**Kick-off: mobile robot for machine tending**

Our customers run small batches on lathes and mills, and have nobody to load them at night. They need a robot that drives itself from machine to machine: a wheeled base with a cabinet, a six-axis collaborative arm and a two-finger gripper. We plan 100 a year.

**Work**
- The arm carries 11 kg besides its gripper, anywhere in its reach and for as long as the job asks. Reach is at least 1,200 mm from shoulder axis to tool axis, tool pointing down.
- The gripper takes parts up to 80 mm wide and 3 kg. Other tools must fit, so the tool face is ISO 9409-1-50-4-M6.
- A 400 x 300 mm tray of parts rides along, 600 to 800 mm above the floor.
- It drives at 1 m/s or more and crosses 5 mm floor joints.
- It runs for 4 hours between charges at a mean 450 W. Our chargers are 48 V.

**Limits**
- The body, buttons included, stays within 950 x 700 mm.
- Mass is at most 300 kg, for goods lifts.
- With the load at full stretch it keeps a factor of 1.5 against tipping.

**People and surroundings**
- It works among people, in oil mist and fine chips. No cable may hang outside the arm.
- An emergency stop is in reach at the front and on both sides. It sees people all round.
- If power fails, neither the arm nor the gripped part may drop. A trapped person must be freed.
- A technician swaps a failed arm joint at the customer's site within an hour.

**Cost:** 25,000 euros for parts and assembly.

**Means:** we have an assembly hall, a machine shop, and sheet and welding bays. Outside suppliers offer moulding, printing, forging, extrusion, stamping, every usual kind of casting, rubber, coating and electronics.

## Design

**1. What the loads ask**

The gripper will weigh about 1.6 kg, so the arm lifts 12.6 kg. With links of 617 and 580 mm and a wrist offset of 125 mm, the tool axis reaches 1,322 mm from the shoulder axis. The load alone asks 12.6 x 9.81 x 1.32 = 163 N m of the shoulder. With the arm's own weight I estimate 310 N m, and 328 N m with the tool level. The elbow needs 137 to 155 N m and the wrist up to 37 N m.

Four hours at 450 W take 1.8 kWh. A 48 V, 60 Ah battery holds 2.9 kWh.

**2. Keeping the drive wheels on an uneven floor**

Two driven wheels in the middle steer by their difference in speed, and four castors stand at the corners. Four mecanum wheels would also move sideways, but they double the drives and put small rollers on the floor joints.

Six wheels on a rigid frame would lift a drive wheel over a hollow. So each drive wheel shares a 12 mm steel rocker with a front castor. The pivot is 115 mm from the axle and 190 mm from the castor's swivel axis, which gives the wheel about 190/305 = 62% of the rocker's load. A 5 mm step under the castor turns the rocker by about 1 degree of the 2 it has.

Each drive gives 20 N m on a 160 mm wheel, so the pair pushes with 2 x 20/0.08 = 500 N.

**3. Standing still while the arm reaches out**

Free rockers would let the body lean under the arm. Outriggers would cost time at every machine and need floor space. Instead, a 500 N locking gas strut joins each rocker to a front leg. It locks without current, together with the wheel's brake, and the robot then stands rigid on six wheels.

In travel the strut is a spring. On its 70 mm lever it gives 35 N m, which adds 35/(0.115 + 0.19/2) = 167 N to the drive wheel, taken half from the front castor and half from the rear.

The 300 kg limit allows a steel base, so the low mass is structure and not ballast. The 28 kg battery stands on the chassis plate, forward of the middle, as a counterweight to the arm at the rear.

**4. A deck for the tray, a slot for the scanners**

An arm in the middle would split the deck. I put its axis 166 mm behind the middle, which leaves 466 mm of clear length in front of its foot. The deck is 695 mm up.

Two 270-degree scanners at opposite corners look through a slot that runs round the body, 176 to 213 mm above the floor. Legs inside the slot carry everything above it.

At 100 a year, moulds for body panels don't pay. The skins are 1.5 mm steel, laser-cut and rolled, with brackets welded inside so that their fixings stay out of sight.

**5. One joint design in three sizes**

Planetary gears would be cheaper, but 5 arc minutes of backlash is 1.9 mm at full reach. I choose 100:1 strain wave gears with frameless motors:

| Joints | Gear size | Rated / peak, N m |
|---|---|---|
| 1, 2 | 32 | 281 / 433 |
| 3 | 25 | 140 / 204 |
| 4 to 6 | 17 | 45 / 70 |

The shoulder is short of continuous torque at full stretch. The next gear has a ring of about 135 mm. With the same 16 mm allowance for its bearing plate it needs 151 mm, and the housing is 148 mm wide outside. I drew the slim joint, but joint 2 must get this gear and a stronger motor in a wider housing.

A crossed roller bearing carries each output. A steel tube through the gear leads the power cores and the data cable from joint to joint. Its bore is 14 mm in the large joints and 7.5 mm in the wrist. O-rings, lip seals and foam gaskets keep grease in and oil mist out.

**6. Holding the arm without power**

A friction brake strong enough for each motor shaft is large and needs a strong magnet. Here a small sprung pin drops between the arms of a steel star. The star is clamped between two bronze washers, so it slips before the gear breaks. At joint 2 the springs press with 700 N: 2 x 0.2 x 700 x 0.016 = 4.5 N m, or 450 N m at the arm.

Joint 1 bears no weight and slips at 220 N m. A push of 220/1.32 = 167 N at the wrist, besides the gear's friction, then swings the arm aside, unless the base turns on its wheels first.

**7. Joints that come off whole**

Flange screws inside a joint would mean opening its gear on site. Each output ends instead in a round dovetail, which cone-point screws draw into the neighbour's collar from outside: eight M8, ten M5 or six M5. A dowel keeps the zero position, and a sprung aluminium band hides the screws.

**8. Castings that suit 100 a year**

The arm has nine cast shapes, at 100 or 200 a year each. Die-casting tools would break the cost aim. The forearm milled from solid would start as a 7.3 kg bar and end mostly as chips. Sand-cast A356 with cored hollows needs only patterns and core boxes, and asks for walls of 3.5 mm or more and machining stock on the seats. The joint caps are printed in nylon, since their five shapes don't pay for moulds.

**9. A grip that stays shut**

Air fingers would need a compressor on board. A motor turns a 10 x 2 mm screw instead, which draws two racks, and these turn the finger cranks. Parallel links keep the pads upright over a 95 mm opening. The screw's lead angle is 4 degrees, so it locks itself.

With the screw at 31% efficiency, 0.35 N m pulls 0.35 x 2π/0.002 x 0.31 = 341 N. Each jaw gets at least 341/2 x 20/46.7 = 73 N.

**Making**
- Sand-cast, then machined: foot, joint housings, elbow piece, both arm links.
- Turned: output flanges, retainers, bearing plates, motor carriers, shafts.
- Milled from plate: gripper shells, cranks, fingers, rack yoke.
- Laser-cut: base plates, rockers, skins, brackets, brake stars and washers.
- Sawn and welded: the cabinet frame, from 30 mm square tube.
- Printed: caps, service flaps, light lenses.
- Bought: gears, motors, bearings, wheel drives, castors, struts, battery, controllers, scanners.

**Assembly and service**
1. Fit rockers, legs, struts, castors and battery to the chassis plate.
2. Add the slot floor and lower covers, then the upper legs and the band plate with its covers and scanners.
3. Screw down the equipment tray and load it, bolt the cabinet frame over it, hang the skins and lay the deck.
4. Build, close and run each arm joint on the bench.
5. Dowel and screw the foot through the deck to the frame's steel plate, and build the arm outward. Lead the cables through before each dovetail goes in, and plug them in under the caps.
6. Add tool flange and gripper, then calibrate.

The battery lifts through a window in the band plate and leaves by a side hatch. Each lower cover comes off after three screws.

**Check against the brief**
- Body size: met, 840 x 626 mm over the stop buttons and charging contacts.
- Tray and deck height: met, 466 mm clear at 695 mm. Nothing keeps the tray from sliding yet, so the deck needs stops round it.
- Mass: met, an estimated 200 to 230 kg.
- Reach: met, 1,322 mm.
- 11 kg anywhere, without a time limit: **missed at and near full stretch**. Joint 2 is 10 to 17% over its rating and joint 3 up to 11%, though both stay below peak. There the controller also holds joints 1 and 2 to 45 degrees/s. The forearm must lose 120 mm: that takes 12.6 x 9.81 x 0.12 = 15 N m off joint 3 and still reaches 1,202 mm. Joint 3 then needs up to 155 - 15 = 140 N m, its whole rating, so its torque at full stretch must be measured.
- Part width: met, 95 mm. Part weight: 2 x 73 x 0.4 = 58 N of friction holds 29 N; to be tested. Oil can halve that, so oily parts need fingertips shaped to hold them.
- Tool face: met.
- Speed: met, 1.2 m/s.
- Floor joints: the rockers have the travel; the push is to be tested.
- Running time: met, 2,880/450 = 6.4 hours.
- 48 V chargers: met, the 48 V battery charges through two contacts at the rear.
- Tipping: estimated factor 1.66 at worst, to be tested. The base drives only with the arm drawn in.
- Stops: one at the front, 485 mm up, and one on each side, only 250 mm up. Whether a standing person reaches them in time is to be tested. They belong at least 600 mm up (ISO 13850): the front one above the screen, which must move down to make room, the side ones at the deck's edge.
- All-round scanning: met.
- Inside cables: met as far as the tool flange. From there the gripper's lead runs a short way outside. It must lie under a cover from flange to gripper, since the grip motor fills the coupling's bore.
- Power failure: to be tested. Pins and screw hold arm and part, but a joint can first turn by up to 60/100 = 0.6 degrees until its star meets the pin, and a moving one slips further. If joint 1 is moving, the base can slew and must find its place again. Joint 1's clutch must be set by trial to slip before the base turns.
- Freeing a person: met with power, as the drives unload the pins. Without it, to be tested: a clutch must be forced, lifting the loaded arm takes an estimated 580 N, and the base may tilt or turn first. No helper can be sure of that, so a reserve battery must run the arm's drives while a key is held.
- Joint swap within an hour, and the arm's sealing against mist: to be tested. The cabinet's air slots have no filter yet and need mats that the fan can still draw through.
- Cost: not costed. Sand castings, laser-cut skins, printed caps and the shared joint design serve it.

Two pieces have little in hand. The shoulder's cup seat is estimated at 240 to 260 MPa against a yield of 305, so it must be made of 42CrMo4, tempered to yield at 650. The forearm's waist is hard to feed in the mould, so the first casting goes to X-ray.

None of the changes named above is in the model below yet, and all of them hold up its release.

design.py (build123d, millimetres) builds the pieces and their assembly, and ends with product, the parts list, where each made piece names the folder of its shop programs. Its other words: bodies: what moves as one, the first standing still; joins: how the copies of a body hold; joints: a tree, each at 0 in the pose drawn; stops: copies that meet at the end of a range; loops: pins that close a linkage; couples: gears, screws, belts and cables; rolls: how it runs on the floor; cables: drawn only; order: each copy with the way it comes from, and how far; show: about six seconds of the product at work; along: threaded on before the wire is fixed; yearly: how many are made in a year; spec: the ratings, loads, sizes and flows of such a product; drives: what moves each axis; tools: tool points with their payload. Part 1 of 6:

FILE: design.py
"""Mobile manipulator: a differential-drive base, a cabinet, a six-axis arm and a two-finger gripper."""

import math
from collections import defaultdict, namedtuple
from dataclasses import dataclass, replace
from functools import cache

from build123d import *


# ---------------------------------------------------------------- standard sizes

PITCH = {2.5: 0.45, 3: 0.5, 4: 0.7, 5: 0.8, 6: 1, 8: 1.25, 10: 1.5, 12: 1.75}  # ISO 261 coarse
FINE = 1  # pitch of connectors and panel buttons
CLEARANCE = {2.5: 2.9, 3: 3.4, 4: 4.5, 5: 5.5, 6: 6.6, 8: 9, 10: 11}  # ISO 273 medium
CAP_HEAD = {2.5: 4.5, 3: 5.5, 4: 7, 5: 8.5, 6: 10, 8: 13, 10: 16}  # ISO 4762
BUTTON_HEAD = {3: (5.7, 1.65), 4: (7.6, 2.2), 8: (14, 4.4), 10: (17.5, 5.5)}  # ISO 7380
SUNK_HEAD = 2.24  # ISO 10642, times the thread
CONE_TIP = 0.25  # ISO 4027, times the thread
HEX_KEY = {2.5: 2, 3: 2.5, 4: 3, 5: 4, 6: 5, 8: 6, 10: 8}
LENGTHS = (5, 6, 8, 10, 12, 14, 16, 20, 25, 30, 35)
LEAD_IN = 0.5
FIT = 0.02  # play of a pilot, taken off the shaft
SLIP = 0.1  # play of a dovetail or boss in its seat, taken off the shaft
LINK_FIT = 0.08  # play of a link on its spigot until its screws close it, taken off the shaft
PRESS = 0.02  # a dowel's hole is reamed so much under size
BOND = 0.04  # play of a bonded seat
RUN = 0.05  # play of a pivot on its pin
CIRCLIP_T, CIRCLIP_GROOVE, CIRCLIP_GROOVE_W = 1, 11.5, 1.1  # DIN 471, 12 x 1

Ring = namedtuple("Ring", "count m pcd start", defaults=(0,))  # a circle of screws
Way = namedtuple("Way", "start heading steps")  # a sheet's outer face: (length, 0) runs straight, (radius, angle) turns left

# ---------------------------------------------------------------- base and cabinet

HALF_L, HALF_W = 405, 285
FLAT_HALF, BOW_R, BOW_ANGLE, CORNER_R = 78, 800, 10, 78  # the ends are flat in the middle, then bowed
BOW_LAND = (HALF_W - FLAT_HALF - BOW_R * math.sin(math.radians(BOW_ANGLE)) - CORNER_R * (1 - math.sin(math.radians(BOW_ANGLE)))) / math.cos(math.radians(BOW_ANGLE))
CORNER_X = HALF_L - BOW_R + (BOW_R - CORNER_R) * math.cos(math.radians(BOW_ANGLE)) - BOW_LAND * math.sin(math.radians(BOW_ANGLE))
SKIN, SEAM = 1.5, 0.6

CHASSIS_Z, CHASSIS_T, CHASSIS_INSET = 30, 8, 12
FLOOR_Z = CHASSIS_Z + CHASSIS_T
SKIRT_INSET, SKIRT_INNER, SKIRT_BEVEL = 5, 29, 30
LOWER_Z, SLOT_Z, SLOT_T, SLOT_INSET = 65, 168, 8, 4
UPPER_Z, BAND_Z, BAND_T = 213, 286, 10
CABINET_Z = BAND_Z + BAND_T
DECK_Z, DECK_T = 695, 4
SKIN_TOP = DECK_Z - DECK_T
LOWER_SEAM_X, CABINET_SEAM_X = 286, 301
UPPER_BOW, UPPER_LAND = 8, 14  # the upper end cover stops on the bow
CREST = (172, 160, 178)  # the lower side cover's raised middle: half length below and above, height
SIDE_NOTCH, END_NOTCH, NOTCH_Z = (147, 119), (178, 157), 238  # half lengths below and above
LIGHT_H, LIGHT_BOW, LIGHT_LEG, LIGHT_T, STRIP_T, LIGHT_LEAD = 12, 2, 16, 7, 2, 135

TAB_T, TAB_W, TAB_H, TAB_REACH, TAB_HOLE, TAB_M = 2, 14, 14, 23, 17, 4  # welded inside the covers
END_TAB_Y, LOWER_TAB_X, UPPER_TAB_X, CABINET_TAB_X, CABINET_TAB_BOW = 68, (-200, 200), (-285, -170, 170, 285), (-232, 232), 5
HANGER_X, SKIRT_STOP_X, SKIRT_STOP_Y, SKIRT_STOP_D = (-250, 0, 250), 150, 60, 4  # the lower covers hang from the slot floor, and pins back their skirts
PANEL_INSET, SERVICE_HALF, SERVICE_TAB_X, CAMERA_HALF, CAMERA_TAB_Y = 12, 155, 140, 58, 48
LINER_X, LINER_Y, LINER_CUT, LINER_H, LINER_R, LINER_TAB_X = 332, 225, 48, 46, 5, 100
SONAR_Y, SONAR_Z, SONAR_D = 142, 191, 20  # two ultrasonic sensors look out of each end of the slot

WHEEL_D, WHEEL_W, WHEEL_Y = 160, 45, 230
AXLE_Z = WHEEL_D / 2
WHEEL_BAY, WHEEL_BAY_Y = 150, 171  # open to the side, so that a wheel pulls off
GEARBOX_D, GEARBOX_L, GEARBOX_PILOT, AXLE_D, AXLE_L = 70, 55, 52, 19, 58
SERVO_W, SERVO_L, SERVO_ADAPTER = 60, 140, 15  # it stands upright on the gearbox's bevel stage
GEARBOX_SCREWS = Ring(4, 5, 62, 45)
KEY = (6, 6, 28)  # DIN 6885
ROCKER_Y, ROCKER_T, ROCKER_LOW, ROCKER_SWING = 176, 12, 54, 2
PIVOT_X, PIVOT_Z, PIVOT_D, PIVOT_BUSH = -115, 76, 16, 20
BOSS_D, BOSS_SPIGOT, BOSS_L, BUSH_L, BUSH_FLANGE = 32, 26, 36, 16, (24, 2)  # the rocker's boss reaches out toward the wheel's track
PIVOT_SHOULDER, PIVOT_M, PIVOT_THREAD, PIVOT_HEAD = 50, 12, 18, (24, 10)  # ISO 7379
CLEVIS_L, CLEVIS_H, CLEVIS_SCREW_X, CLEVIS_LEAD_IN = 60, 56, 20, 1
CASTOR_X, CASTOR_Y, CASTOR_H, CASTOR_D, CASTOR_W, CASTOR_TRAIL, CASTOR_WELL = 305, 160, 100, 75, 25, 22, 126
REAR_CASTOR_Y, BEAM_T = 192, 12  # under the arm the castors stand as far apart as they can swivel
CASTOR_PLATE, CASTOR_HOLES, CASTOR_PLATE_T = (77, 67), (61.5, 51.5), 2.5
SHELF_T, SHELF = 8, (86, 80)
POST_D, POSTS = 20, [(CASTOR_X + a, b) for a in (-28, 28) for b in (-118, 118)]
LEG_D, LEG_BORE, LEG_X, LEG_Y = 30, 12, 222, 205
LEGS = [(a * LEG_X, b * LEG_Y) for a in (-1, 1) for b in (-1, 1)]
STRUT_L, STRUT_Z, STRUT_D, STRUT_ROD, STRUT_TUBE, STRUT_VALVE = 200, 146, 28, 10, (70, 184), (20, 55)  # from a front leg to its rocker's horn
STRUT_EYE_D, STRUT_EYE_W, STRUT_FORK_W = 22, 15.6, 20
STRUT_PIN, STRUT_SHOULDER, STRUT_M, STRUT_THREAD, STRUT_HEAD = 12, 25, 10, 16, (18, 9)  # ISO 7379
LEG_SPIGOT, TOMMY_HOLE = (16, 6), 6
BASE_WINDOW, BAND_WINDOW, BAND_WINDOW_X = (600, 370), (540, 330), -25  # the battery lifts out through both
SCANNER_X, SCANNER_Y, SCANNER_D, SCANNER_EAR, SCANNER_SCREWS = -340, -231, 62, 3, Ring(2, 4, 76, 135)
CAMERA_Z, CAMERA_WINDOW, CAMERA_SCREW_Y = 256, (82, 18), 49
SIDE_STOP, SIDE_BUTTON, SIDE_PORT = (-222, 250), (-110, 268), (109, 262)
FLAP_L, FLAP_Z, FLAP_MAGNET_X = 158, 242, 66
SERVICE_SOCKET, ANTENNA, MAIN_SWITCH = (26, 263), (48, 263), (-30, 263)  # behind the flap
SWITCH_WINDOW, SWITCH_BRACKET, PORT_M, FINGER_POCKET = (56, 36), (64, 42, 27), 10, (28, 22, 10)
WELL_D, WELL_DEPTH, WELL_T, BUTTON_HOLE, SOCKET_HOLE = 62, 12, 2, 22.3, 12.2
CONTACTS, CONTACT_Z, CONTACT_PITCH, CONTACT_SCREW_Y = (110, 44), 120, 54, 65  # charging contacts at the rear

TUBE, TUBE_WALL, RAIL_X, RAIL_Y, CROSS_X = 30, 4, 345, 245, -145  # the cabinet's frame
RAIL_TOP = SKIN_TOP - TAB_T
SHOE_T, SHOE_SCREWS = 8, ((-42, -28), (-28, -42))
ARM_PLATE, ARM_PLATE_T, CABLE_HOLE = 256, 15, 60
DECK_END_X, DECK_END_Y = 352, (-92, 0, 92)
DECK_SIDE_Y, DECK_SIDE_X, DECK_SIDE_STEP = 252, 145, (-60, 0, 60)
DECK_ARM = (226, 194)
HATCH, HATCH_Z, HATCH_R, HATCH_GAP = (534, 342), 494, 50, 1
HATCH_STOP, HATCH_HOOK, HATCH_HOOK_X, HATCH_LAP = (50, 230), (40, 16), 130, 8
HOOK_GRIP, HOOK_FLARE, HOOK_ANGLE, HATCH_GUIDE, GUIDE_RISE, HATCH_LIFT = 3, 7, 25, (40, 44), 28, 13
LATCH, LATCH_Z, LATCH_HOLE, LATCH_SCREW = (68, 57), 625, (60, 49), (18, 19)
LATCH_DEPTH, LATCH_BOLT, LATCH_THROW = 20, (22, 10), 10
HATCH_TILT, CATCH_X, CATCH_H, CATCH_HEAD = 6, 251, 280, (8, 28)
SCREEN, SCREEN_Z, SCREEN_STUDS = (150, 108), 593, (136, 128)
FRONT_STOP_Z, FRONT_BUTTON_Z, BUTTON_PLATE, BUTTON_PLATE_Z = 485, 434, (68, 118), 467
FAN, FAN_T, FAN_HOLES, FAN_Z, INLET_Z = 120, 25, 105, 570, 380
TRAY, TRAY_X, TRAY_T, TRAY_SCREWS = (390, 372), 160, 6, (350, 352)  # it ends short of the battery
TRAY_WAYS, TRAY_WAY_D, GROMMET_BORE = ((95, -120), (90, -45), (15, -35)), 43, 38

# Bought boxes that stand on two eared feet: size, place of the middle, thread, spacing of the screws along a foot
Unit = namedtuple("Unit", "size at m spread")
EAR, EAR_T = 14, 3
BATTERY = Unit((185, 300, 275), (-148, 0), 6, 160)
WHEEL_DRIVER = Unit((130, 36, 95), (140, 125), 4, 0)
CONTACTOR = Unit((42, 42, 62), (88, 75), 4, 0)
CONVERTER = Unit((110, 80, 40), (140, -45), 4, 0)
ARM_CONTROLLER = Unit((200, 230, 130), (240, 0), 5, 180)
COMPUTER = Unit((130, 170, 55), (44, 75), 4, 120)
SAFETY_CONTROLLER = Unit((100, 50, 110), (240, -145), 4, 0)
ROUTER = Unit((90, 60, 28), (240, 148), 4, 0)
FUSE = Unit((60, 28, 30), (15, -108), 4, 0)  # the fuse holders stand just inside the left hatch
BRANCH_FUSES = Unit((60, 28, 30), (15, -145), 4, 0)
LOGIC_FUSES = Unit((80, 34, 32), (118, -165), 4, 0)

# ---------------------------------------------------------------- arm

J1_X, UPPER_ARM, FOREARM = 166, 617, 580
SHOULDER_LEAN, FOREARM_DIP = 26, 25
ELBOW_FOLD, ELBOW_RANGE, RATIO = 90 - SHOULDER_LEAN - FOREARM_DIP, 165, 100
RING_GAP, SEAL_CORD, SEAL_DEPTH, SEAL_W, CAST_STEP, CORE_R = 0.5, 1.5, 1.25, 2, 1.5, 2.5
DOWEL_GRIP, SEAM_RING_T, SEAM_RING_SLIT, SEAM_RING_GRIP = 5, 0.5, 1, 0.04
SEAM_RING_LAP = 20  # degrees by which a seam ring is rolled further than it sits
SCALLOP_D, SCALLOP_DEPTH = 10, 4.5  # at the mouth of a cone screw's hole, which would otherwise leave a feather edge
DOVETAIL_SLOPE, DOVETAIL_ROOF, RETAINER_H, CUP_SEAT_T = 15, 2, 5, 2.5
ROTOR_BEARING_W, PLATE_LIP, PLATE_SPIGOT, CARRIER_FLANGE, CARRIER_WALL, CARRIER_END = 7, 1.5, 2, 4, 3, 9.5
SPRING_Z, ENCODER_H, LOW_POST, BOARD_T, HIGH_POST, TAIL_T = -2, 3.5, 18, 1.6, 10, 2  # above the motor carrier
CLUTCH_SPRING_H, FRICTION_T, STAR_T, NUT_H, NUT_PITCH, NUT_RELIEF = 5, 1.2, 2.6, 2.5, 0.5, 1.2  # the star slips between two ground washers, on a stack of disc springs
NUT_RANGE, SPANNER_HOLE = 1, 2  # the clutch's nut can be set so far up or down
STAR_Z = SPRING_Z + CLUTCH_SPRING_H + FRICTION_T
NUT_Z = STAR_Z + STAR_T + FRICTION_T
COLLAR_H, COLLAR_WALL, COLLAR_SCREW_Z, TUBE_SEAT, SHAFT_SEAL_W = 5.5, 3.5, 3.6, 0, 3
READ_HEAD_H, READ_GAP = 2.5, 0.5
ENCODER_Z = LOW_POST - READ_HEAD_H - READ_GAP - ENCODER_H
SHAFT_FLAT, BRAKE_ANGLE, LEAD_ANGLE, BRAKE_STROKE = 1, 120, 240, 4
SOLENOID, SOLENOID_FEET, SOLENOID_PIN = (16, 11, 11), (3, 8.5), 3.5
CAP_WALL, CAP_RECESS, CAP_PLATE_T, CAP_FLOOR, CAP_EDGE, CAP_LIP, CAP_PLAY = 2.5, 3, 1, 3, 3, 3, 0.6
GASKET_T, GASKET_GAP, GASKET_INSET = 3, 2, 0.3  # foam, squeezed by a third when a cap is seated

Gear = namedtuple("Gear", "size od w pd length boss boss_t bore hub spline_screws cup_screws grams")
Motor = namedtuple("Motor", "od stack length gap_d bore rim grams rating")
Roller = namedtuple("Roller", "bore od w pitch roller shoulder grams")
Socket = namedtuple("Socket", "land pilot screws dowel")  # the face that a link is screwed to
Dovetail = namedtuple("Dovetail", "neck head hollow way depth screws length dowel")  # a joint's output, and the collar that takes it
Clutch = namedtuple("Clutch", "torque discs t free newtons")  # N m at which it is set to slip; its springs, and their force at friction 0.2
Core = namedtuple("Core", "name journal bearing_od end nut bore seal_od tube tube_bore tail lead_hole posts encoder_d board_d board_flat plugs")

WIDE_CORE = Core("Wide", 30, 42, 28, 25, 20, 24, 18, 14, 16, 7, Ring(3, 3, 68, 60), 44, 92, 38, (31, 7, 21.5))
SLIM_CORE = Core("Slim", 20, 32, 18, 15, 12, 14, 10, 7.5, 9, 5.5, Ring(3, 3, 48, 60), 30, 70, 27, (21.5, 6.5, 18))
SHOULDER_SOCKET = Socket(90, 40, Ring(8, 6, 66, 22.5), 5)
WRIST_SOCKET = Socket(48, 18, Ring(6, 4, 31, 30), 3)
UPPER_ARM_SOCKET = Socket(96, 44, Ring(8, 6, 76, 22.5), 5)
SHOULDER_DOVETAIL = Dovetail(90, 100, 72, 60, 18, Ring(8, 8, 0, 22.5), 20, 5)
ELBOW_DOVETAIL = Dovetail(78, 85, 64, 56, 12.5, Ring(10, 5, 0, 18), 12, 4)
WRIST_DOVETAIL = Dovetail(48, 55, 34, 30, 12.5, Ring(6, 5, 0, 30), 12, 3)
J1_RING, J2_RING, J3_RING, WRIST_RING, J6_RING, ARM_RING = 8, 17, 8, 5, 9, 5


@dataclass(frozen=True)
class Joint:
    """One size of joint. z runs from the housing's output face to the cap, the branch points along x. Its inside is"""

    name: str
    rows: tuple  # the skin: z, half width, fullness (2 is a circle)
    axis: float  # height of the branch's axis
    branch: float  # its face, from the joint's axis
    branch_d: float
    blend: float
    rim: float  # the slanted parting to the cap, on the axis
    slant: float
    recess: float  # half width of the cap's face
    wall: float
    bulkhead: float
    socket: Socket  # on the branch; without one, the branch has the collar for a joint of its own size
    boss: float
    output: Dovetail
    roller: Roller
    roller_z: float
    retainer_t: float
    ring_screws: Ring
    cup_spigot: float  # how far the cup seat reaches into the output bearing
    gear: Gear
    plate_od: float
    plate_screws: Ring
    motor: Motor
    core: Core
    duty: tuple  # rated and peak N m, degrees a second
    clutch: Clutch

    parting = property(lambda j: j.roller_z - j.retainer_t)  # the retainer's outer face
    output_z = property(lambda j: j.parting - j.output.depth)
    roller_top = property(lambda j: j.roller_z + j.roller.w)
    flange_top = property(lambda j: j.roller_top - j.cup_spigot)
    cup_z = property(lambda j: j.roller_top + CUP_SEAT_T)
    spline_top = property(lambda j: j.cup_z + j.gear.length)
    spline_z = property(lambda j: j.spline_top - j.gear.w)
    ledge = property(lambda j: j.spline_top - 3)
    hub_top = property(lambda j: j.spline_top + j.gear.hub)
    plate_top = property(lambda j: j.hub_top + 0.5 + PLATE_LIP + ROTOR_BEARING_W)
    front_bearing = property(lambda j: j.plate_top - ROTOR_BEARING_W)
    stack_z = property(lambda j: j.plate_top + 1 + (j.motor.length - j.motor.stack) / 2)
    carrier_top = property(lambda j: j.plate_top + j.motor.length + 2 + CARRIER_END)
    board_z = property(lambda j: j.carrier_top + LOW_POST)
    tail_z = property(lambda j: j.board_z + BOARD_T + HIGH_POST)
    collar_z = property(lambda j: j.board_z + BOARD_T + READ_HEAD_H + READ_GAP)
    tube_top = property(lambda j: j.tail_z + TAIL_T + 1)
    top = property(lambda j: j.rows[-1][0])


SHOULDER = Joint(
    name="Shoulder", rows=((0, 72, 2), (49, 74, 2.2), (98, 74, 2.3), (147, 72, 2.35), (196, 66.5, 2.45)),
    axis=93, branch=93, branch_d=144, blend=17, rim=156, slant=20, recess=49, wall=4, bulkhead=8,
    socket=SHOULDER_SOCKET, boss=J2_RING + RING_GAP, output=SHOULDER_DOVETAIL,
    roller=Roller(80, 120, 16, 99, 6.1, 110, (402, 298)), roller_z=5, retainer_t=5, ring_screws=Ring(8, 4, 129, 22.5), cup_spigot=4,
    gear=Gear(32, 110, 14, 81.28, 38, 52, 6, 26, 6, Ring(12, 5, 100, 15), Ring(8, 8, 40), (445, 178, 267)),
    plate_od=126, plate_screws=Ring(6, 4, 118, 30), motor=Motor(104, 26, 36, 78, 60, 2.5, (490, 290, 400), "4 N m, 2000 rpm, 16 A"),
    core=WIDE_CORE, duty=(281, 433, 120), clutch=Clutch(4.5, 4, 0.9, 6.6, 700))
ELBOW = Joint(
    name="Elbow", rows=((0, 58, 2), (38, 59.5, 2.2), (76, 60, 2.35), (114, 58, 2.45), (150, 53.5, 2.6)),
    axis=75, branch=68, branch_d=112, blend=7, rim=120, slant=20, recess=39, wall=4, bulkhead=6,
    socket=UPPER_ARM_SOCKET, boss=ARM_RING + 4, output=ELBOW_DOVETAIL,
    roller=Roller(70, 100, 13, 84.2, 4.9, 92, (200, 150)), roller_z=0, retainer_t=3, ring_screws=Ring(8, 3, 106, 22.5), cup_spigot=1.5,
    gear=Gear(25, 85, 10, 63.5, 32, 40, 5, 20, 5, Ring(12, 4, 75, 15), Ring(8, 6, 30), (210, 84, 126)),
    plate_od=99, plate_screws=Ring(6, 3, 92, 30), motor=Motor(80, 20, 28, 60, 46, 2, (225, 145, 190), "1.9 N m, 3000 rpm, 12 A"),
    core=WIDE_CORE, duty=(140, 204, 180), clutch=Clutch(2.2, 4, 0.7, 6.2, 350))
WRIST = Joint(
    name="Wrist", rows=((0, 42, 2), (39, 44, 2.15), (78, 44, 2.25), (117, 43, 2.3), (156, 40, 2.4)),
    axis=61, branch=59, branch_d=84, blend=13, rim=108, slant=22, recess=28.5, wall=3.5, bulkhead=6,
    socket=WRIST_SOCKET, boss=WRIST_RING + RING_GAP, output=WRIST_DOVETAIL,
    roller=Roller(40, 65, 10, 52, 3.8, 58, (93, 67)), roller_z=3, retainer_t=3, ring_screws=Ring(6, 3, 72, 30), cup_spigot=1.5,
    gear=Gear(17, 60, 6.5, 43.18, 28, 27.2, 4, 11, 5, Ring(12, 3, 54, 15), Ring(6, 5, 19), (75, 30, 45)),
    plate_od=75, plate_screws=Ring(4, 3, 68, 45), motor=Motor(50, 20, 28, 35, 26, 1.6, (98, 52, 65), "0.6 N m, 3000 rpm, 4.2 A"),
    core=SLIM_CORE, duty=(45, 70, 180), clutch=Clutch(0.7, 6, 0.5, 6.7, 160))
BASE_JOINT, OUTER_WRIST = replace(SHOULDER, socket=None), replace(WRIST, socket=None, bulkhead=12)  # J1; J5 and J6
SHORT_CAP = 147  # the caps of J4 and J5 are lower than that of J6

FOOT_D, FOOT_H, FOOT_FLANGE, FOOT_FLARE, FOOT_ROOF, FOOT_ROOM = 210, 76, 16, ((100, 16), (80, 45)), 18, (70, 62)
FOOT_BOLTS, FOOT_DOWEL, FOOT_DOWEL_R, FOOT_DOWEL_DEPTH, FOOT_SLOT = Ring(4, 8, 180, 45), 8, 88, 10, 10
FOOT_NOTCH, FOOT_NOTCH_R, FOOT_NOTCH_ANGLE = 84, 7, 40
FOOT_PAD, FOOT_PAD_W, FOOT_PLUG_Z, FOOT_RIB, FOOT_BLEND = 94, 50, 31, (24, 84), 4
PLUG_FLANGE, PLUG_FLANGE_T, PLUG_SCREWS, PLUG_TAIL = 29, 2, 22, 12

KNUCKLE_ROWS = ((0, 58, 2), (28, 58.5, 2.2), (56, 59, 2.45), (83, 56.5, 2.65), (110, 52, 2.8))  # the forearm's elbow piece
KNUCKLE_AXIS, KNUCKLE_BRANCH, KNUCKLE_BLEND, KNUCKLE_RIM, KNUCKLE_MOUTH, KNUCKLE_END = 62, 74, 4, 103, 60, 7
KNUCKLE_SCREWS, KNUCKLE_FLOOR, KNUCKLE_GASKET = Ring(3, 3, 70, 60), 12, (98, 88)
WRIST_FUSE = (34, 12, 12)  # its holder, behind the elbow piece's cap

Link = namedtuple("Link", "length radii wall spigot_d spigot_l seat band screws socket recess flange")
BAND_DEPTH, BAND_SINK, LINK_GAP = 1.2, 0.4, 0.3
ROOT_PIN, ROOT_PIN_Z, ROOT_PIN_GRIP = 5, 4.5, 6  # clocks a link on its spigot
UPPER_LINK = Link(UPPER_ARM - SHOULDER.branch - ELBOW.branch - ARM_RING - LINK_GAP, (72, 56.5, 56), 5, 126, 28, 28, 20, Ring(12, 6, 0, 15), UPPER_ARM_SOCKET, ELBOW.boss - ARM_RING, 10)
FORE_LINK = Link(FOREARM - KNUCKLE_BRANCH - WRIST.branch - 2 * LINK_GAP, (44, 39.5, 42), 4.5, 74, 24, 24 - LINK_GAP, 17, Ring(12, 5, 0, 15), WRIST_SOCKET, WRIST.boss - LINK_GAP, 8)

TOOL_D, TOOL_L = 84, 33.5
ISO_SPIGOT, ISO_SPIGOT_H, ISO_RECESS, ISO_DEPTH, ISO_DOWEL, ISO_SCREWS = 63, 6.5, 31.5, 6.2, 6, Ring(4, 6, 50, 45)  # ISO 9409-1-50-4-M6
TOOL_FACE = J6_RING + RING_GAP + TOOL_L + ISO_SPIGOT_H
TOOL_PLUG_ANGLE, TOOL_PLUG_DROP, TOOL_PLUG_BODY, TOOL_PLUG_NOSE = -45, 9, (32, 9, 5), 5.5

# ---------------------------------------------------------------- gripper: z = 0 is the top of its body, the fingers part along y

COUPLING_T, COUPLING_RIM, TONGUE, TONGUE_SCREW = 6.5, 3.5, (16, 72, 12), (29, -7)
PALM_HALF, PALM_H, PALM_SIDE, PALM_BEVEL, PALM_EDGE = 24, 111, ((42, 0), (50, -52), (53, -106)), 4.5, 1
PALM_ROOM, PALM_SCREWS, PALM_DIMPLE, MOUTH_R, MOUTH_ARCH = 16, ((35, -24), (45, -53)), (28, -31, 42), 6, -69.5
CRANK_PIVOT, LINK_PIVOT, THROW = Vector(46, -78), Vector(30, -96), Vector(32, -34)  # a parallelogram, drawn open
COUPLING_RECESS, TONGUE_M, TONGUE_GRIP, TONGUE_GAP, GRIP_LEAD, GRIP_LEAD_D = ISO_SPIGOT + 0.08, 4, 8, 44, (26, -42), 4
PALM_WALL, GRIP_DRIVER, GRIP_DRIVER_Z = 31.5, (30, 30, 8), -31
POST_HEAD, LINK_SPACER = (7, 1.2), (8, 1.5)
GRIP_STROKE, PIN_D, CRANK_T, CRANK_HUB, FINGER_W, LINK_T, EYE_R = 95, 4, 10, 11, 20, 4, 5
GRIP_SWING = math.degrees(math.asin(THROW.X / THROW.length) + math.asin((GRIP_STROKE / 2 - THROW.X) / THROW.length))
FINGER_BLADE, FINGERTIP, FINGERTIP_TOP, FINGER_SCREWS, PAD_T = 11, (30, 43, 5), -136, (-150, -165), 1
MODULE, SECTOR_TEETH, BACKLASH, SECTOR_W, SECTOR_SPAN, SECTOR_PINS = 1, 40, 0.15, 5, 46, (8, 25)
RACK_Y, RACK_TRAVEL = CRANK_PIVOT.X - MODULE * SECTOR_TEETH / 2, math.radians(GRIP_SWING) * MODULE * SECTOR_TEETH / 2
YOKE_Z, YOKE_T, YOKE_BAR, YOKE_GAP, YOKE_GUIDE = -105, CRANK_T + 2 * SECTOR_W, 10, 43, 17
SPINDLE_D, SPINDLE_LEAD, SPINDLE_ROOT = 10, 2, 7.5  # Tr 10 x 2, ISO 2904
SPINDLE_COLLAR, SPINDLE_BEARING, SPINDLE_NUT_D, SPINDLE_NUT_FLANGE = (16, 5), (12, 28, 8), 14, (18, 2)
GRIP_MOTOR_D, GRIP_MOTOR_L, GRIP_GEAR, GRIP_ENCODER, GRIP_MOTOR_FLANGE = 42, 52, (32, 29), (30, 7), 5
GRIP_MOTOR_Z, GRIP_MOTOR_PILOT, GRIP_MOTOR_SCREWS, MOTOR_SHAFT, MOTOR_SHAFT_L = -53, (25, 2), Ring(2, 3, 35, 90), 6, 14
MOTOR_PLATE, BEARING_COVER_T = (2 * PALM_ROOM, 42, 15.5), 2
MOTOR_PLATE_Z = GRIP_MOTOR_Z - MOTOR_PLATE[2]
PLATE_PIN_D, PLATE_PIN = 3, (17, MOTOR_PLATE_Z + 5)

# ---------------------------------------------------------------- features that many pieces share

UP = (Align.CENTER, Align.CENTER, Align.MIN)
DOWN = (Align.CENTER, Align.CENTER, Align.MAX)
X, Y, Z = Vector(1, 0, 0), Vector(0, 1, 0), Vector(0, 0, 1)


def frame(at, z=Z, x=None):
    return Plane(at, x_dir=x, z_dir=z).location


def polar(r, angle, z=0):
    return Vector(r * math.cos(math.radians(angle)), r * math.sin(math.radians(angle)), z)


def circle_of(ring, z=0):
    return [Pos(polar(ring.pcd / 2, ring.start + 360 * k / ring.count, z)) for k in range(ring.count)]


def radial(ring, r, z):
    """Places round a tube, each looking outward."""
    return [Rot(0, 0, ring.start + 360 * k / ring.count) * frame((r, 0, z), X, Z) for k in range(ring.count)]


def grid(length, width, x=0, y=0):
    return [(x + a * length / 2, y + b * width / 2) for a in (-1, 1) for b in (-1, 1)]


def screw_length(most):
    return max(length for length in LENGTHS if length <= most + 1e-6)


def chamfered(points):
    """A half section (diameter, z) as (radius, z); a third number breaks that corner."""
    corners, out = [Vector(p[0] / 2, p[1]) for p in points], []
    for k, point in enumerate(points):
        ways = (corners[k - 1], corners[(k + 1) % len(points)]) if len(point) > 2 else ()
        out += [corners[k] + (other - corners[k]).normalized() * point[2] for other in ways] or [corners[k]]
    return [(p.X, p.Y) for p in out]


def revolved(points, mode=Mode.ADD, about=Plane.XY):
    half = Face(Wire.make_polygon([about.from_local_coords((r, 0, z)) for r, z in chamfered(points)]))
    revolve(half, axis=Axis(about.origin, about.z_dir), mode=mode)


def drilled(d, depth):
    Cylinder(d / 2, depth, align=DOWN, mode=Mode.SUBTRACT)


def tapped(m, grip):
    """A blind thread for a screw that goes in by grip."""
    drilled(m, grip + 2 * PITCH[m])
    drilled(m - PITCH[m], grip + 4 * PITCH[m])


def counterbored(m, head_depth, depth):
    drilled(CAP_HEAD[m] + 1, head_depth)
    drilled(CLEARANCE[m], depth)


def countersunk(m, depth):
    head, hole = SUNK_HEAD * m / 2, CLEARANCE[m] / 2
    half = Face(Wire.make_polygon([(0, 0, 1), (head, 0, 1), (head, 0, 0), (hole, 0, hole - head), (hole, 0, -depth), (0, 0, -depth)]))
    add(Solid.revolve(half, 360, Axis.Z), mode=Mode.SUBTRACT)


def way_edges(way, inset=0):
    """The lines and arcs of a way, moved to its left by inset."""
    at, ahead, edges = Vector(*way.start), polar(1, way.heading), []
    for size, angle in way.steps:
        left = ahead.rotate(Axis.Z, 90)
        if angle:
            centre = at + left * size
            edges.append(Edge.make_three_point_arc(*(centre - left.rotate(Axis.Z, a) * (size - inset) for a in (0, angle / 2, angle))))
            at, ahead = centre - left.rotate(Axis.Z, angle) * size, ahead.rotate(Axis.Z, angle)
        else:
            edges.append(Edge.make_line(at + left * inset, at + ahead * size + left * inset))
            at += ahead * size
    return edges


def strip(way, outer, inner, z=0):
    a, b = way_edges(way, outer), way_edges(way, inner)
    return Pos(0, 0, z) * Face(Wire([*a, Edge.make_line(a[-1] @ 1, b[-1] @ 1), *b, Edge.make_line(b[0] @ 0, a[0] @ 0)]))


def squircle(z, half, fullness):
    """A circle that swells toward a square."""
    angles = range(180, 540, 15)
    radii = [half / (abs(polar(1, a).X) ** fullness + abs(polar(1, a).Y) ** fullness) ** (1 / fullness) for a in angles]
    return Wire([Edge.make_spline([polar(r, a, z) for r, a in zip(radii, angles)], periodic=True, parameters=list(range(25)))])


@cache
def barrel(rows, wall=0):
    return Solid.make_loft([squircle(z, half - wall, fullness) for z, half, fullness in rows])


def beyond(z, slant=0):
    """All that lies above a plane through z on the axis, which rises toward +x."""
    return Pos(0, 0, z) * Rot(0, -slant, 0) * Solid.make_box(600, 600, 300, Plane((-300, -300, 0)))


def involute(teeth):
    """The outline of a gear with a tooth on +x."""
    pitch = MODULE * teeth / 2
    base, root, tip = pitch * math.cos(math.radians(20)), pitch - 1.25 * MODULE, pitch + MODULE
    unwound = lambda r: math.degrees(math.tan(math.acos(base / r)) - math.acos(base / r))
    half = lambda r: math.degrees((math.pi * MODULE / 2 - BACKLASH) / (2 * pitch)) + unwound(pitch) - unwound(r)
    low = max(base, root)
    radii, edges = (low, (low + tip) / 2, tip), []
    for k in range(teeth):
        mid, step = 360 * k / teeth, 360 / teeth
        edges += [Edge.make_three_point_arc(*(polar(r, mid + side * half(r)) for r in radii)) for side in (-1, 1)]
        edges += [Edge.make_line(polar(root, mid + side * half(low)), polar(low, mid + side * half(low))) for side in (-1, 1) if low > root]
        edges.append(Edge.make_three_point_arc(polar(tip, mid - half(tip)), polar(tip, mid), polar(tip, mid + half(tip))))
        edges.append(Edge.make_three_point_arc(polar(root, mid + half(low)), polar(root, mid + step / 2), polar(root, mid + step - half(low))))
    return Face(Wire(edges))


def thread(m, at, way, length, male=False, pitch=None):
    return {"male": male, "d": m, "pitch": pitch or PITCH[m], "from": tuple(Vector(at)), "to": tuple(Vector(at) + way * length)}


# ---------------------------------------------------------------- standard parts


def sleeve(outer, inner, z0, z1):
    with BuildPart() as part:
        revolved([(inner, z0), (outer, z0), (outer, z1), (inner, z1)])
    return part.part


def make_screw(m, length, head="cap"):
    """ISO 4762 cap screws, ISO 10642 countersunk screws, ISO 7380 button screws, and set screws with a flat (ISO 4026) or a cone point (ISO 4027)."""
    shank = [(0, -length), (m, -length, (1 - CONE_TIP) * m / 2 if head == "cone" else min(0.12 * m, 0.6))]
    if head == "cap":
        top, rest = m, [(m, 0), (CAP_HEAD[m], 0), (CAP_HEAD[m], m, 0.08 * m)]
    elif head == "sunk":
        top, rest = 0, [(m, -(SUNK_HEAD - 1) * m / 2), (SUNK_HEAD * m, 0)]
    elif head == "button":
        d, top = BUTTON_HEAD[m]
        rest = [(m, 0), (d, 0), (d, 0.15 * top), (0.9 * d, 0.4 * top), (0.7 * d, 0.8 * top), (0.5 * d, top)]
    else:
        top, rest = 0, [(m, 0)]
    with BuildPart() as screw:
        revolved([*shank, *rest, (0, top)])
        with BuildSketch(Plane.XY.offset(top)):
            RegularPolygon({"cap": HEX_KEY[m], "set": m / 2, "cone": m / 2}.get(head, 0.62 * m) / 2, 6, major_radius=False)
        extrude(amount=-0.5 * m, mode=Mode.SUBTRACT)
    return screw.part


def make_dowel(d, length):
    with BuildPart() as pin:
        revolved([(0, 0), (d, 0, 0.1 * d), (d, length, 0.1 * d), (0, length)])
    return pin.part


def make_nut(m=4, flats=7, height=3.2):
    with BuildPart() as nut:
        with BuildSketch():
            RegularPolygon(flats / 2, 6, major_radius=False)
            Circle(m / 2, mode=Mode.SUBTRACT)
        extrude(amount=height)
    return nut.part


def make_standoff(length):
    with BuildPart() as post:
        with BuildSketch():
            RegularPolygon(2.75, 6, major_radius=False)
        extrude(amount=length)
        Cylinder(1.5, 6, align=DOWN)
        with Locations((0, 0, length)):
            drilled(3, 6)
    return post.part


def make_bush(bore, od, length, flange_d, flange_t):
    """A flanged plain bush; the flange lies under z = 0."""
    with BuildPart() as bush:
        revolved([(bore + RUN, -flange_t), (flange_d, -flange_t), (flange_d, 0), (od, 0), (od, length - flange_t, 0.2), (bore + RUN, length - flange_t)])
    return bush.part


def make_inner_ring(bore, od, width):
    return sleeve(bore + 0.32 * (od - bore), bore, 0, width)


def make_outer_ring(bore, od, width):
    """With the balls and shields of a deep-groove bearing."""
    inner = bore + 0.32 * (od - bore) + 0.4
    with BuildPart() as ring:
        revolved([(inner, 0), (od, 0, 0.3), (od, width, 0.3), (inner, width)])
    return ring.part


def make_rotor_bearing_ring(core, outer):
    """Either ring of a thin deep-groove bearing; the balls are drawn as a bead on the inner one."""
    pitch, ball = (core.journal + core.bearing_od) / 2, 3.2
    with BuildPart() as ring:
        if outer:
            revolved([(pitch + 1.8, 0), (core.bearing_od, 0, 0.3), (core.bearing_od, ROTOR_BEARING_W, 0.3), (pitch + 1.8, ROTOR_BEARING_W)])
        else:
            revolved([(core.journal, 0, 0.3), (pitch - 1.8, 0), (pitch - 1.8, ROTOR_BEARING_W), (core.journal, ROTOR_BEARING_W, 0.3)])
        with Locations((0, 0, ROTOR_BEARING_W / 2)):
            Torus(pitch / 2, ball / 2 + 0.04 * outer, mode=Mode.SUBTRACT if outer else Mode.ADD)
    return ring.part


def make_circlip():
    """It thins toward its lugs."""
    inner, lug, gap = CIRCLIP_GROOVE / 2, 3.3, 3.3
    with BuildPart() as ring:
        with BuildSketch():
            with Locations((0, 0.4)):
                Circle(inner + 1.4)
            Rectangle(gap + 2 * lug, inner + lug, align=(Align.CENTER, Align.MAX))
            Circle(inner + lug, mode=Mode.INTERSECT)
            Circle(inner, mode=Mode.SUBTRACT)
            Rectangle(gap, inner + lug, align=(Align.CENTER, Align.MAX), mode=Mode.SUBTRACT)
            holes([polar(inner + lug / 2, 270 + side * 27) for side in (-1, 1)], 1.7)
        extrude(amount=CIRCLIP_T)
    return ring.part


def make_o_ring(bore):
    with BuildPart() as ring:
        Torus((bore + SEAL_CORD) / 2, SEAL_CORD / 2)
    return ring.part


# ---------------------------------------------------------------- arm: castings and caps


@cache
def tee(rows, axis, branch, branch_d, blend):
    """The skin of a T-shaped housing: a barrel and its branch, blended."""
    with BuildPart() as skin:
        add(barrel(rows))
        with Locations(frame((0, 0, axis), X, Z)):
            Cylinder(branch_d / 2, branch, align=UP)
        fillet([e for e in skin.edges().filter_by(GeomType.BSPLINE) if 1 < e.center().Z < rows[-1][0] - 1 and e.center().X > 0], blend)
    return skin.part


def branch_plane(j):
    """The top of the boss on a housing's branch."""
    return Plane((j.branch + j.boss, 0, j.axis), x_dir=Z, z_dir=X)


def socket_boss(socket, height, plane):
    revolved([(0, -height), (socket.land - SLIP, -height), (socket.land - SLIP, 0, LEAD_IN), (0, 0)], about=plane)


def socket_holes(socket, depth, plane):
    """Pilot bore, screw circle and dowel hole of a socket."""
    revolved([(0, 0), (socket.pilot + 2 * LEAD_IN, 0), (socket.pilot, -LEAD_IN), (socket.pilot, -depth), (0, -depth)], Mode.SUBTRACT, plane)
    with Locations(plane):
        with Locations(*circle_of(socket.screws)):
            tapped(socket.screws.m, depth - 0.8)
        with Locations((socket.screws.pcd / 2, 0)):
            drilled(socket.dowel - PRESS, DOWEL_GRIP)


def collar_d(j):
    return 2 * (j.rows[0][1] - SEAM_RING_T)


def collar_top(j):
    return j.parting - RING_GAP


def dovetail_apex(j):
    """Where the cone screws point: the dovetail flares from here. Their line passes out between the two housings."""
    tail, entry = j.output, j.parting - j.output.screws.m / 2 - 0.2
    return Vector(tail.neck / 2, 0, entry - (j.rows[0][1] - tail.neck / 2) * math.tan(math.radians(DOVETAIL_SLOPE)))


def dovetail_screws(j, out):
    """Places on the cone screws' axes, so far out from the apex."""
    ring = j.output.screws
    return [Rot(0, 0, ring.start + 360 * k / ring.count) * frame(dovetail_apex(j), X.rotate(Axis.Y, -DOVETAIL_SLOPE), Y) * Pos(0, 0, out) for k in range(ring.count)]


def dovetail_reach(j, d):
    """Along a cone screw, from the apex out to a diameter."""
    return (d - j.output.neck) / 2 / math.cos(math.radians(DOVETAIL_SLOPE))


def dovetail_pin(j):
    return Vector((j.output.neck + j.output.hollow) / 4, 0, j.output_z)


def collar_bore(j):
    head, top = j.output.head, collar_top(j)
    return [(head + 2 * LEAD_IN, top), (head, top - LEAD_IN), (head, j.output_z), (j.output.way, j.output_z)]


def scallops(j):
    """The middles of their floors."""
    ring, outer = j.output.screws, collar_d(j)
    floor = dovetail_screws(j, dovetail_reach(j, outer - SCALLOP_DEPTH))[0].position.Z
    return circle_of(ring._replace(pcd=outer + SCALLOP_D - 2 * SCALLOP_DEPTH), floor)


def collar_holes(j, plane):
    with Locations(plane):
        with Locations(*scallops(j)):
            Cylinder(SCALLOP_D / 2, j.output.screws.m, align=UP, mode=Mode.SUBTRACT)
        with Locations(*dovetail_screws(j, 0)):
            Cylinder(j.output.screws.m / 2, dovetail_reach(j, collar_d(j) + 3), align=UP, mode=Mode.SUBTRACT)
        with Locations(dovetail_pin(j)):
            drilled(j.output.dowel - PRESS, DOWEL_GRIP)


def collar(j, gap, wall, plane):
    """Takes a joint's dovetail, under the seam ring. The plane is the joint's, a gap before the wall that the collar stands on"""
    bore = collar_bore(j)
    revolved([(0, -gap), (collar_d(j), -gap), (collar_d(j), collar_top(j)), (0, collar_top(j))], about=plane)
    revolved([(0, bore[0][1]), *bore, (j.output.way, -gap - wall), (0, -gap - wall)], Mode.SUBTRACT, plane)
    collar_holes(j, plane)


def retainer_d(j):
    """It lies in the housing's mouth or, at the elbow, under the seam ring."""
    return 2 * j.rows[0][1] - (4 if j.roller_z else 2)


def cup_room(j):
    return round(j.gear.pd + 4)


def spline_web(j):
    return 2 * j.gear.spline_screws.m + 4


def housing_bores(j):
    """The machined inside, from the output face to the ledge: mouth, bearing seat, shoulder, room for the cup, seat of the circular spline."""
    r, g, web = j.roller, j.gear, j.spline_z - spline_web(j)
    mouth = [(retainer_d(j) + 2 * SLIP, z) for z in (0, j.roller_z) if j.roller_z]
    return [*mouth, (r.od + 2 * LEAD_IN, j.roller_z), (r.od, j.roller_z + LEAD_IN), (r.od, j.roller_top), (r.shoulder, j.roller_top), (r.shoulder, web), (cup_room(j), web), (cup_room(j), j.spline_z),
            (g.od, j.spline_z), (g.od, j.ledge - LEAD_IN), (g.od + 2 * LEAD_IN, j.ledge), (j.plate_od + 1.5, j.ledge), (j.plate_od + 1.5, j.ledge + CAST_STEP + 0.5)]


@cache
def housing_room(j):
    """The cored room round the motor and in the branch."""
    with BuildPart() as room:
        add(barrel(j.rows, j.wall))
        with Locations(frame((0, 0, j.axis), X, Z)):
            Cylinder(j.branch_d / 2 - j.wall - 2, j.branch - j.bulkhead, align=UP)
        fillet(room.faces().filter_by(Plane.YZ).sort_by(Axis.X)[-1].edges(), CORE_R)
        add(beyond(j.ledge + CAST_STEP), mode=Mode.INTERSECT)
    return room.part


def housing_rim(j):
    """It stands back from the cap's by the squeezed gasket."""
    return j.rim - GASKET_GAP / math.cos(math.radians(j.slant))


def housing(j):
    bores = housing_bores(j)
    with BuildPart() as part:
        add(tee(j.rows, j.axis, j.branch, j.branch_d, j.blend))
        add(beyond(housing_rim(j), j.slant), mode=Mode.SUBTRACT)
        add(housing_room(j), mode=Mode.SUBTRACT)
        revolved([(0, 0), *bores, (0, bores[-1][1])], Mode.SUBTRACT)
        if j.socket:
            socket_boss(j.socket, j.boss, branch_plane(j))
            socket_holes(j.socket, j.boss + j.bulkhead + 1, branch_plane(j))
        else:
            collar(j, j.boss, j.bulkhead + 1, branch_plane(j))
        with Locations(*(at * Rot(180, 0, 0) for at in circle_of(j.ring_screws, j.roller_z))):
            tapped(j.ring_screws.m, 2.5 * j.ring_screws.m)
        with Locations(*circle_of(j.gear.spline_screws, j.spline_z)):
            drilled(j.gear.spline_screws.m, spline_web(j))
        with Locations(*circle_of(j.plate_screws, j.ledge)):
            tapped(j.plate_screws.m, 2.5 * j.plate_screws.m)
    return part.part


def make_base_housing():
    return housing(BASE_JOINT)


def make_shoulder_housing():
    return housing(SHOULDER)


def make_elbow_housing():
    return housing(ELBOW)

def make_forearm_housing():
    return housing(WRIST)


def make_wrist_housing():
    return housing(OUTER_WRIST)


def cap_recess(top, half, fullness):
    return Solid.make_loft([squircle(top - CAP_RECESS, half, fullness), squircle(top + CAP_RECESS, half + 2 * CAP_RECESS, fullness)], ruled=True)


def cap(j, top):
    """A cap with a lip inside the housing's rim and three posts that stand on the tail plate, which set the gasket's squeeze."""
    seat = j.tail_z + TAIL_T
    with BuildPart() as lip:
        add(barrel(j.rows, j.wall + CAP_PLAY))
        add(beyond(housing_rim(j) - CAP_LIP, j.slant), mode=Mode.INTERSECT)
    with BuildPart() as room:
        add(barrel(j.rows, CAP_WALL))
        add(beyond(j.rim + 3, j.slant), mode=Mode.INTERSECT)
        add(barrel(j.rows, j.wall + 2.4))
        add(beyond(top - CAP_RECESS - CAP_WALL), mode=Mode.SUBTRACT)
    with BuildPart() as part:
        add(barrel(j.rows))
        if top < j.top:
            add(beyond(top), mode=Mode.SUBTRACT)
        fillet(part.faces().sort_by(Axis.Z)[-1].edges(), CAP_EDGE)
        add(beyond(j.rim, j.slant), mode=Mode.INTERSECT)
        add(lip.part - beyond(top - CAP_RECESS))
        add(room.part, mode=Mode.SUBTRACT)
        with Locations(*circle_of(j.core.posts, seat)):
            Cylinder(5, top - CAP_RECESS - seat, align=UP)
        add(cap_recess(top, j.recess, j.rows[-1][2]), mode=Mode.SUBTRACT)
        with Locations(*circle_of(j.core.posts, top)):
            counterbored(3, top - seat - CAP_FLOOR, top - seat)
    return part.part


def make_shoulder_cap():
    return cap(SHOULDER, SHOULDER.top)


def make_elbow_cap():
    return cap(ELBOW, ELBOW.top)


def make_wrist_cap():
    return cap(WRIST, SHORT_CAP)


def make_tool_cap():
    return cap(WRIST, WRIST.top)


def gasket_place(j):
    """Midway between the rims of housing and cap."""
    return Pos(0, 0, (j.rim + housing_rim(j)) / 2) * Rot(0, -j.slant, 0)


def cap_gasket(j):
    """Lies round the cap's lip; drawn at its free thickness"""
    with BuildPart() as gasket:
        for inset, mode in ((GASKET_INSET, Mode.ADD), (j.wall + CAP_PLAY - GASKET_INSET, Mode.SUBTRACT)):
            outline = (gasket_place(j).inverse() * barrel(j.rows, inset)) & Face.make_rect(400, 400)
            extrude(outline.faces()[0], GASKET_T / 2, both=True, mode=mode)
    return gasket.part


def make_shoulder_cap_gasket():
    return cap_gasket(SHOULDER)


def make_elbow_cap_gasket():
    return cap_gasket(ELBOW)


def make_wrist_cap_gasket():
    return cap_gasket(WRIST)


def cap_plate(j):
    """Stuck into the cap's recess, over its screws."""
    with BuildPart() as part:
        extrude(Face(squircle(0, j.recess - 0.3, j.rows[-1][2])), CAP_PLATE_T, dir=Z)
    return part.part


def make_shoulder_cap_plate():
    return cap_plate(SHOULDER)


def make_elbow_cap_plate():
    return cap_plate(ELBOW)


def make_wrist_cap_plate():
    return cap_plate(WRIST)


FOOT_TOP = Plane.XY.offset(FOOT_H + J1_RING + RING_GAP).rotated((0, 0, 90))


def foot_notch():
    """The V that lets a foot bolt in, on +x."""
    with BuildSketch() as notch:
        tip = FOOT_NOTCH - FOOT_NOTCH_R / math.sin(math.radians(FOOT_NOTCH_ANGLE))
        Polygon((tip, 0), *(Vector(tip, 0) + polar(56, a) for a in (-FOOT_NOTCH_ANGLE, FOOT_NOTCH_ANGLE)), align=None)
        fillet(notch.vertices().sort_by(Axis.X)[0], FOOT_NOTCH_R)
    return notch.sketch


@cache
def foot_body():
    """The foot's flared outside, with an arched boss for its connector and a blended rib under the dust cap."""
    with BuildPart() as pad:
        with BuildSketch(Plane.XZ):
            with BuildLine():
                arch = CenterArc((0, FOOT_PLUG_Z), FOOT_PAD_W / 2, 4, 172)
                Polyline(arch @ 1, arch @ 1 + (arch % 1) * 25, arch @ 0 - (arch % 0) * 25, arch @ 0)
            make_face()
        extrude(amount=FOOT_D / 2)
        split(bisect_by=Plane((0, -FOOT_PAD - 1, FOOT_PLUG_Z), z_dir=Y.rotate(Axis.X, -2)))
    with BuildPart() as body:
        with BuildSketch(Plane.XZ):
            with BuildLine():
                Polyline((SHOULDER.rows[0][1], FOOT_H), (0, FOOT_H), (0, 0), (FOOT_D / 2, 0), (FOOT_D / 2 - 0.5, FOOT_FLANGE), FOOT_FLARE[0])
                ThreePointArc(*FOOT_FLARE, (SHOULDER.rows[0][1], FOOT_H))
            make_face()
        revolve(axis=Axis.Z)
        with BuildSketch(Plane.XY.offset(FOOT_FLANGE)):
            RectangleRounded(FOOT_RIB[0] + 4, FOOT_RIB[1], 10, align=(Align.CENTER, Align.MAX))
        extrude(amount=FOOT_H - FOOT_FLANGE - FOOT_BLEND - 1, taper=2)
        fillet(body.new_edges, FOOT_BLEND)
        add(pad.part)
    return body.part


FOOT_HOLLOW = [(0, 0), (2 * FOOT_ROOM[0], 0), (2 * FOOT_ROOM[1], FOOT_H - FOOT_ROOF, 5), (0, FOOT_H - FOOT_ROOF)]
FOOT_PLUG = frame((0, -FOOT_PAD + 1, FOOT_PLUG_Z), -Y, X)


def foot_slot():
    """Takes the second dowel, whatever the error of their pitch"""
    with BuildSketch() as slot:
        with Locations((FOOT_DOWEL_R, 0)):
            SlotOverall(FOOT_SLOT, FOOT_DOWEL + BOND)
    return slot.sketch


def plug_seat():
    """The pad is faced for the connector's flange."""
    with BuildSketch(Plane(FOOT_PLUG)) as seat:
        with Locations((0, -PLUG_FLANGE / 2 - 0.2)):
            RectangleRounded(FOOT_PAD_W + 12, FOOT_PAD_W - 6, 4, align=(Align.CENTER, Align.MIN))
    return seat.sketch


def root_pin(link):
    """Where the clocking pin leaves the spigot, in the link's frame."""
    return frame((link.spigot_d / 2, 0, ROOT_PIN_Z), X, Z)


def make_foot():
    with BuildPart() as foot:
        add(foot_body())
        revolved(FOOT_HOLLOW, Mode.SUBTRACT)
        collar(SHOULDER, J1_RING + RING_GAP, FOOT_ROOF, FOOT_TOP)
        for k in range(FOOT_BOLTS.count):
            extrude(Pos(0, 0, FOOT_FLANGE) * Rot(0, 0, FOOT_BOLTS.start + 90 * k) * foot_notch(), FOOT_H, dir=Z, mode=Mode.SUBTRACT)
        with Locations(*circle_of(FOOT_BOLTS, FOOT_FLANGE)):
            counterbored(FOOT_BOLTS.m, FOOT_BOLTS.m + 0.5, FOOT_FLANGE)
        with Locations(frame((-FOOT_DOWEL_R, 0, 0), -Z)):
            drilled(FOOT_DOWEL + BOND, FOOT_DOWEL_DEPTH)
        extrude(foot_slot(), FOOT_DOWEL_DEPTH, dir=Z, mode=Mode.SUBTRACT)
        extrude(plug_seat(), 20, mode=Mode.SUBTRACT)
        with Locations(FOOT_PLUG):
            drilled(PLUG_TAIL, 32)
            with Locations(*grid(PLUG_SCREWS, PLUG_SCREWS)):
                tapped(3, 6)
    return foot.part


KNUCKLE_FACE = Plane((0, 0, -J3_RING - RING_GAP), x_dir=X, z_dir=-Z)
KNUCKLE_SPIGOT = Plane((KNUCKLE_BRANCH, 0, KNUCKLE_AXIS), x_dir=Z, z_dir=X)
FOREARM_ROOT = KNUCKLE_SPIGOT.offset(LINK_GAP).location


def knuckle_skin():
    return tee(KNUCKLE_ROWS, KNUCKLE_AXIS, KNUCKLE_BRANCH, 2 * FORE_LINK.radii[0], KNUCKLE_BLEND)


@cache
def knuckle_room():
    with BuildPart() as room:
        add(barrel(KNUCKLE_ROWS, ELBOW.wall + 1))
        add(beyond(KNUCKLE_FLOOR), mode=Mode.INTERSECT)
        add(beyond(KNUCKLE_RIM - KNUCKLE_END), mode=Mode.SUBTRACT)
        with Locations(frame((0, 0, KNUCKLE_AXIS), X, Z)):
            Cylinder(FORE_LINK.spigot_d / 2 - 8, KNUCKLE_BRANCH + FORE_LINK.spigot_l + 25, align=UP)
    return room.part


def make_elbow_piece():
    """Joins the output of J3 to the forearm."""
    link = FORE_LINK
    with BuildPart() as part:
        add(knuckle_skin())
        add(beyond(KNUCKLE_RIM), mode=Mode.SUBTRACT)
        revolved([(0, 0), (link.spigot_d - LINK_FIT, 0), (link.spigot_d - LINK_FIT, link.spigot_l, LEAD_IN), (0, link.spigot_l)], about=KNUCKLE_SPIGOT)
        add(knuckle_room(), mode=Mode.SUBTRACT)
        collar(ELBOW, J3_RING + RING_GAP, KNUCKLE_FLOOR, KNUCKLE_FACE)
        with Locations((0, 0, KNUCKLE_RIM)):
            drilled(KNUCKLE_MOUTH, KNUCKLE_END)
            with Locations(*circle_of(KNUCKLE_SCREWS)):
                drilled(KNUCKLE_SCREWS.m, KNUCKLE_END)
        with Locations(*(FOREARM_ROOT * at for at in radial(link.screws, link.spigot_d / 2, link.band / 2))):
            drilled(link.screws.m, 10)
        with Locations(FOREARM_ROOT * root_pin(link)):
            drilled(ROOT_PIN - PRESS, 10)
    return part.part


def make_elbow_piece_cap():
    top = KNUCKLE_ROWS[-1][0]
    with BuildPart() as part:
        add(barrel(KNUCKLE_ROWS))
        fillet(part.faces().sort_by(Axis.Z)[-1].edges(), 3)
        add(beyond(KNUCKLE_RIM), mode=Mode.INTERSECT)
        add(cap_recess(top, ELBOW.recess, ELBOW.rows[-1][2]), mode=Mode.SUBTRACT)
        add(sleeve(KNUCKLE_MOUTH - 0.6, KNUCKLE_MOUTH - 5, KNUCKLE_RIM - 4, KNUCKLE_RIM))
        add(sleeve(KNUCKLE_GASKET[0] + 1, KNUCKLE_GASKET[1] - 1, KNUCKLE_RIM, KNUCKLE_RIM + GASKET_GAP), mode=Mode.SUBTRACT)
        with Locations(*circle_of(KNUCKLE_SCREWS, top - CAP_RECESS)):
            countersunk(KNUCKLE_SCREWS.m, 5)
    return part.part


def make_elbow_piece_gasket():
    """Lies in the cap's groove; drawn at its free thickness"""
    return sleeve(*KNUCKLE_GASKET, -GASKET_T / 2, GASKET_T / 2)


def link_body(link):
    """A link's waisted outside and its cored hollow; z = 0 is its root."""
    solids = []
    for wall, end in ((0, link.length), (link.wall, link.length - link.recess - link.flange)):
        with BuildPart() as body:
            with BuildSketch(Plane.XZ):
                with BuildLine():
                    arc = ThreePointArc(*((r - wall, k * link.length / 2) for k, r in enumerate(link.radii)))
                    Polyline(arc @ 1, (0, link.length), (0, 0), arc @ 0)
                make_face()
            revolve(axis=Axis.Z)
            if wall:
                add(beyond(end), mode=Mode.SUBTRACT)
                fillet(body.faces().filter_by(Plane.XY).sort_by(Axis.Z)[-1].edges(), CORE_R)
                revolved([(link.spigot_d - 4, 0), (200, 0), (200, link.spigot_l + 102), (link.spigot_d - 4, link.spigot_l + 4)], Mode.SUBTRACT)
        solids.append(body.part)
    return solids


def link_root(link):
    """What is turned away inside the root; the bore's floor seats on the spigot's end."""
    return [(0, 0), (link.spigot_d + 2 * LEAD_IN, 0), (link.spigot_d, LEAD_IN), (link.spigot_d, link.seat), (0, link.seat)]


def root_slot(link):
    """Open to the root's end, for the clocking pin; drawn on the bore's wall."""
    with BuildSketch(Plane(root_pin(link))) as slot:
        with Locations((-6.5, 0)):
            SlotCenterToCenter(15, ROOT_PIN + BOND)
    return slot.sketch


def link_tip(link):
    """What is turned away inside the tip: the seat on the next housing's boss, and the cable way."""
    land, way, floor = link.socket.land, link.socket.pilot, link.length - link.recess
    return [(0, link.length), (land + 2 * LEAD_IN, link.length), (land, link.length - LEAD_IN), (land, floor), (way, floor), (way, floor - link.flange - 1), (0, floor - link.flange - 1)]


def band_seat(link):
    return 2 * (link.radii[0] - BAND_DEPTH - 0.8)


def band_screws(link):
    """Sunk so far that their heads stay under the band."""
    return radial(link.screws, band_seat(link) / 2 - BAND_SINK, link.band / 2)


def link_tube(link):
    outside, hollow = link_body(link)
    with BuildPart() as tube:
        add(outside)
        add(hollow, mode=Mode.SUBTRACT)
        revolved(link_root(link), Mode.SUBTRACT)
        revolved(link_tip(link), Mode.SUBTRACT)
        add(sleeve(200, band_seat(link), 0, link.band), mode=Mode.SUBTRACT)
        with Locations(*band_screws(link)):
            countersunk(link.screws.m, 10)
        extrude(root_slot(link), 10, both=True, mode=Mode.SUBTRACT)
        with Locations((0, 0, link.length - link.recess)):
            with Locations(*circle_of(link.socket.screws)):
                drilled(CLEARANCE[link.socket.screws.m], link.flange)
            with Locations((link.socket.screws.pcd / 2, 0)):
                drilled(link.socket.dowel + BOND, link.flange)
    return tube.part


def make_upper_arm():
    return link_tube(UPPER_LINK)


def make_forearm():
    return link_tube(FORE_LINK)


def screw_band(link):
    """A rubber band hides the screws at a link's root, and makes a second seam there"""
    return sleeve(band_seat(link) + 3, band_seat(link), 0.2, link.band - 0.2)


def make_upper_arm_band():
    return screw_band(UPPER_LINK)


def make_forearm_band():
    return screw_band(FORE_LINK)


ROOT_WEB = SHOULDER.boss - LINK_GAP
ROOT_FLANGE = [(SHOULDER_SOCKET.land, 0, LEAD_IN), (UPPER_LINK.spigot_d - LINK_FIT, 0, LEAD_IN), (UPPER_LINK.spigot_d - LINK_FIT, UPPER_LINK.spigot_l, LEAD_IN),
               (SHOULDER_SOCKET.pilot, UPPER_LINK.spigot_l, LEAD_IN), (SHOULDER_SOCKET.pilot, ROOT_WEB), (SHOULDER_SOCKET.land, ROOT_WEB)]


def make_root_flange():
    """Screwed to the branch of J2; the upper arm seats on its face"""
    link, socket = UPPER_LINK, SHOULDER_SOCKET
    with BuildPart() as part:
        revolved(ROOT_FLANGE)
        with Locations(*circle_of(socket.screws, link.spigot_l)):
            drilled(CLEARANCE[socket.screws.m], link.spigot_l - ROOT_WEB)
        with Locations((socket.screws.pcd / 2, 0, link.spigot_l)):
            drilled(socket.dowel + BOND, link.spigot_l - ROOT_WEB)
        with Locations(*radial(link.screws, link.spigot_d / 2, link.band / 2)):
            drilled(link.screws.m, 20)
        with Locations(root_pin(link)):
            drilled(ROOT_PIN - PRESS, ROOT_PIN_GRIP)
    return part.part


ARM_SEAM_RING = [(UPPER_ARM_SOCKET.land + 0.1, 0, LEAD_IN), (ELBOW.branch_d, 0, 0.3), (ELBOW.branch_d, ARM_RING - 0.05, 0.3), (UPPER_ARM_SOCKET.land + 0.1, ARM_RING - 0.05, LEAD_IN)]


def make_arm_seam_ring():
    with BuildPart() as ring:
        revolved(ARM_SEAM_RING)
    return ring.part


TOOL_PLUG = frame(polar(TOOL_D / 2 - 0.5, TOOL_PLUG_ANGLE, -J6_RING - RING_GAP - TOOL_PLUG_DROP), polar(1, TOOL_PLUG_ANGLE), Z)
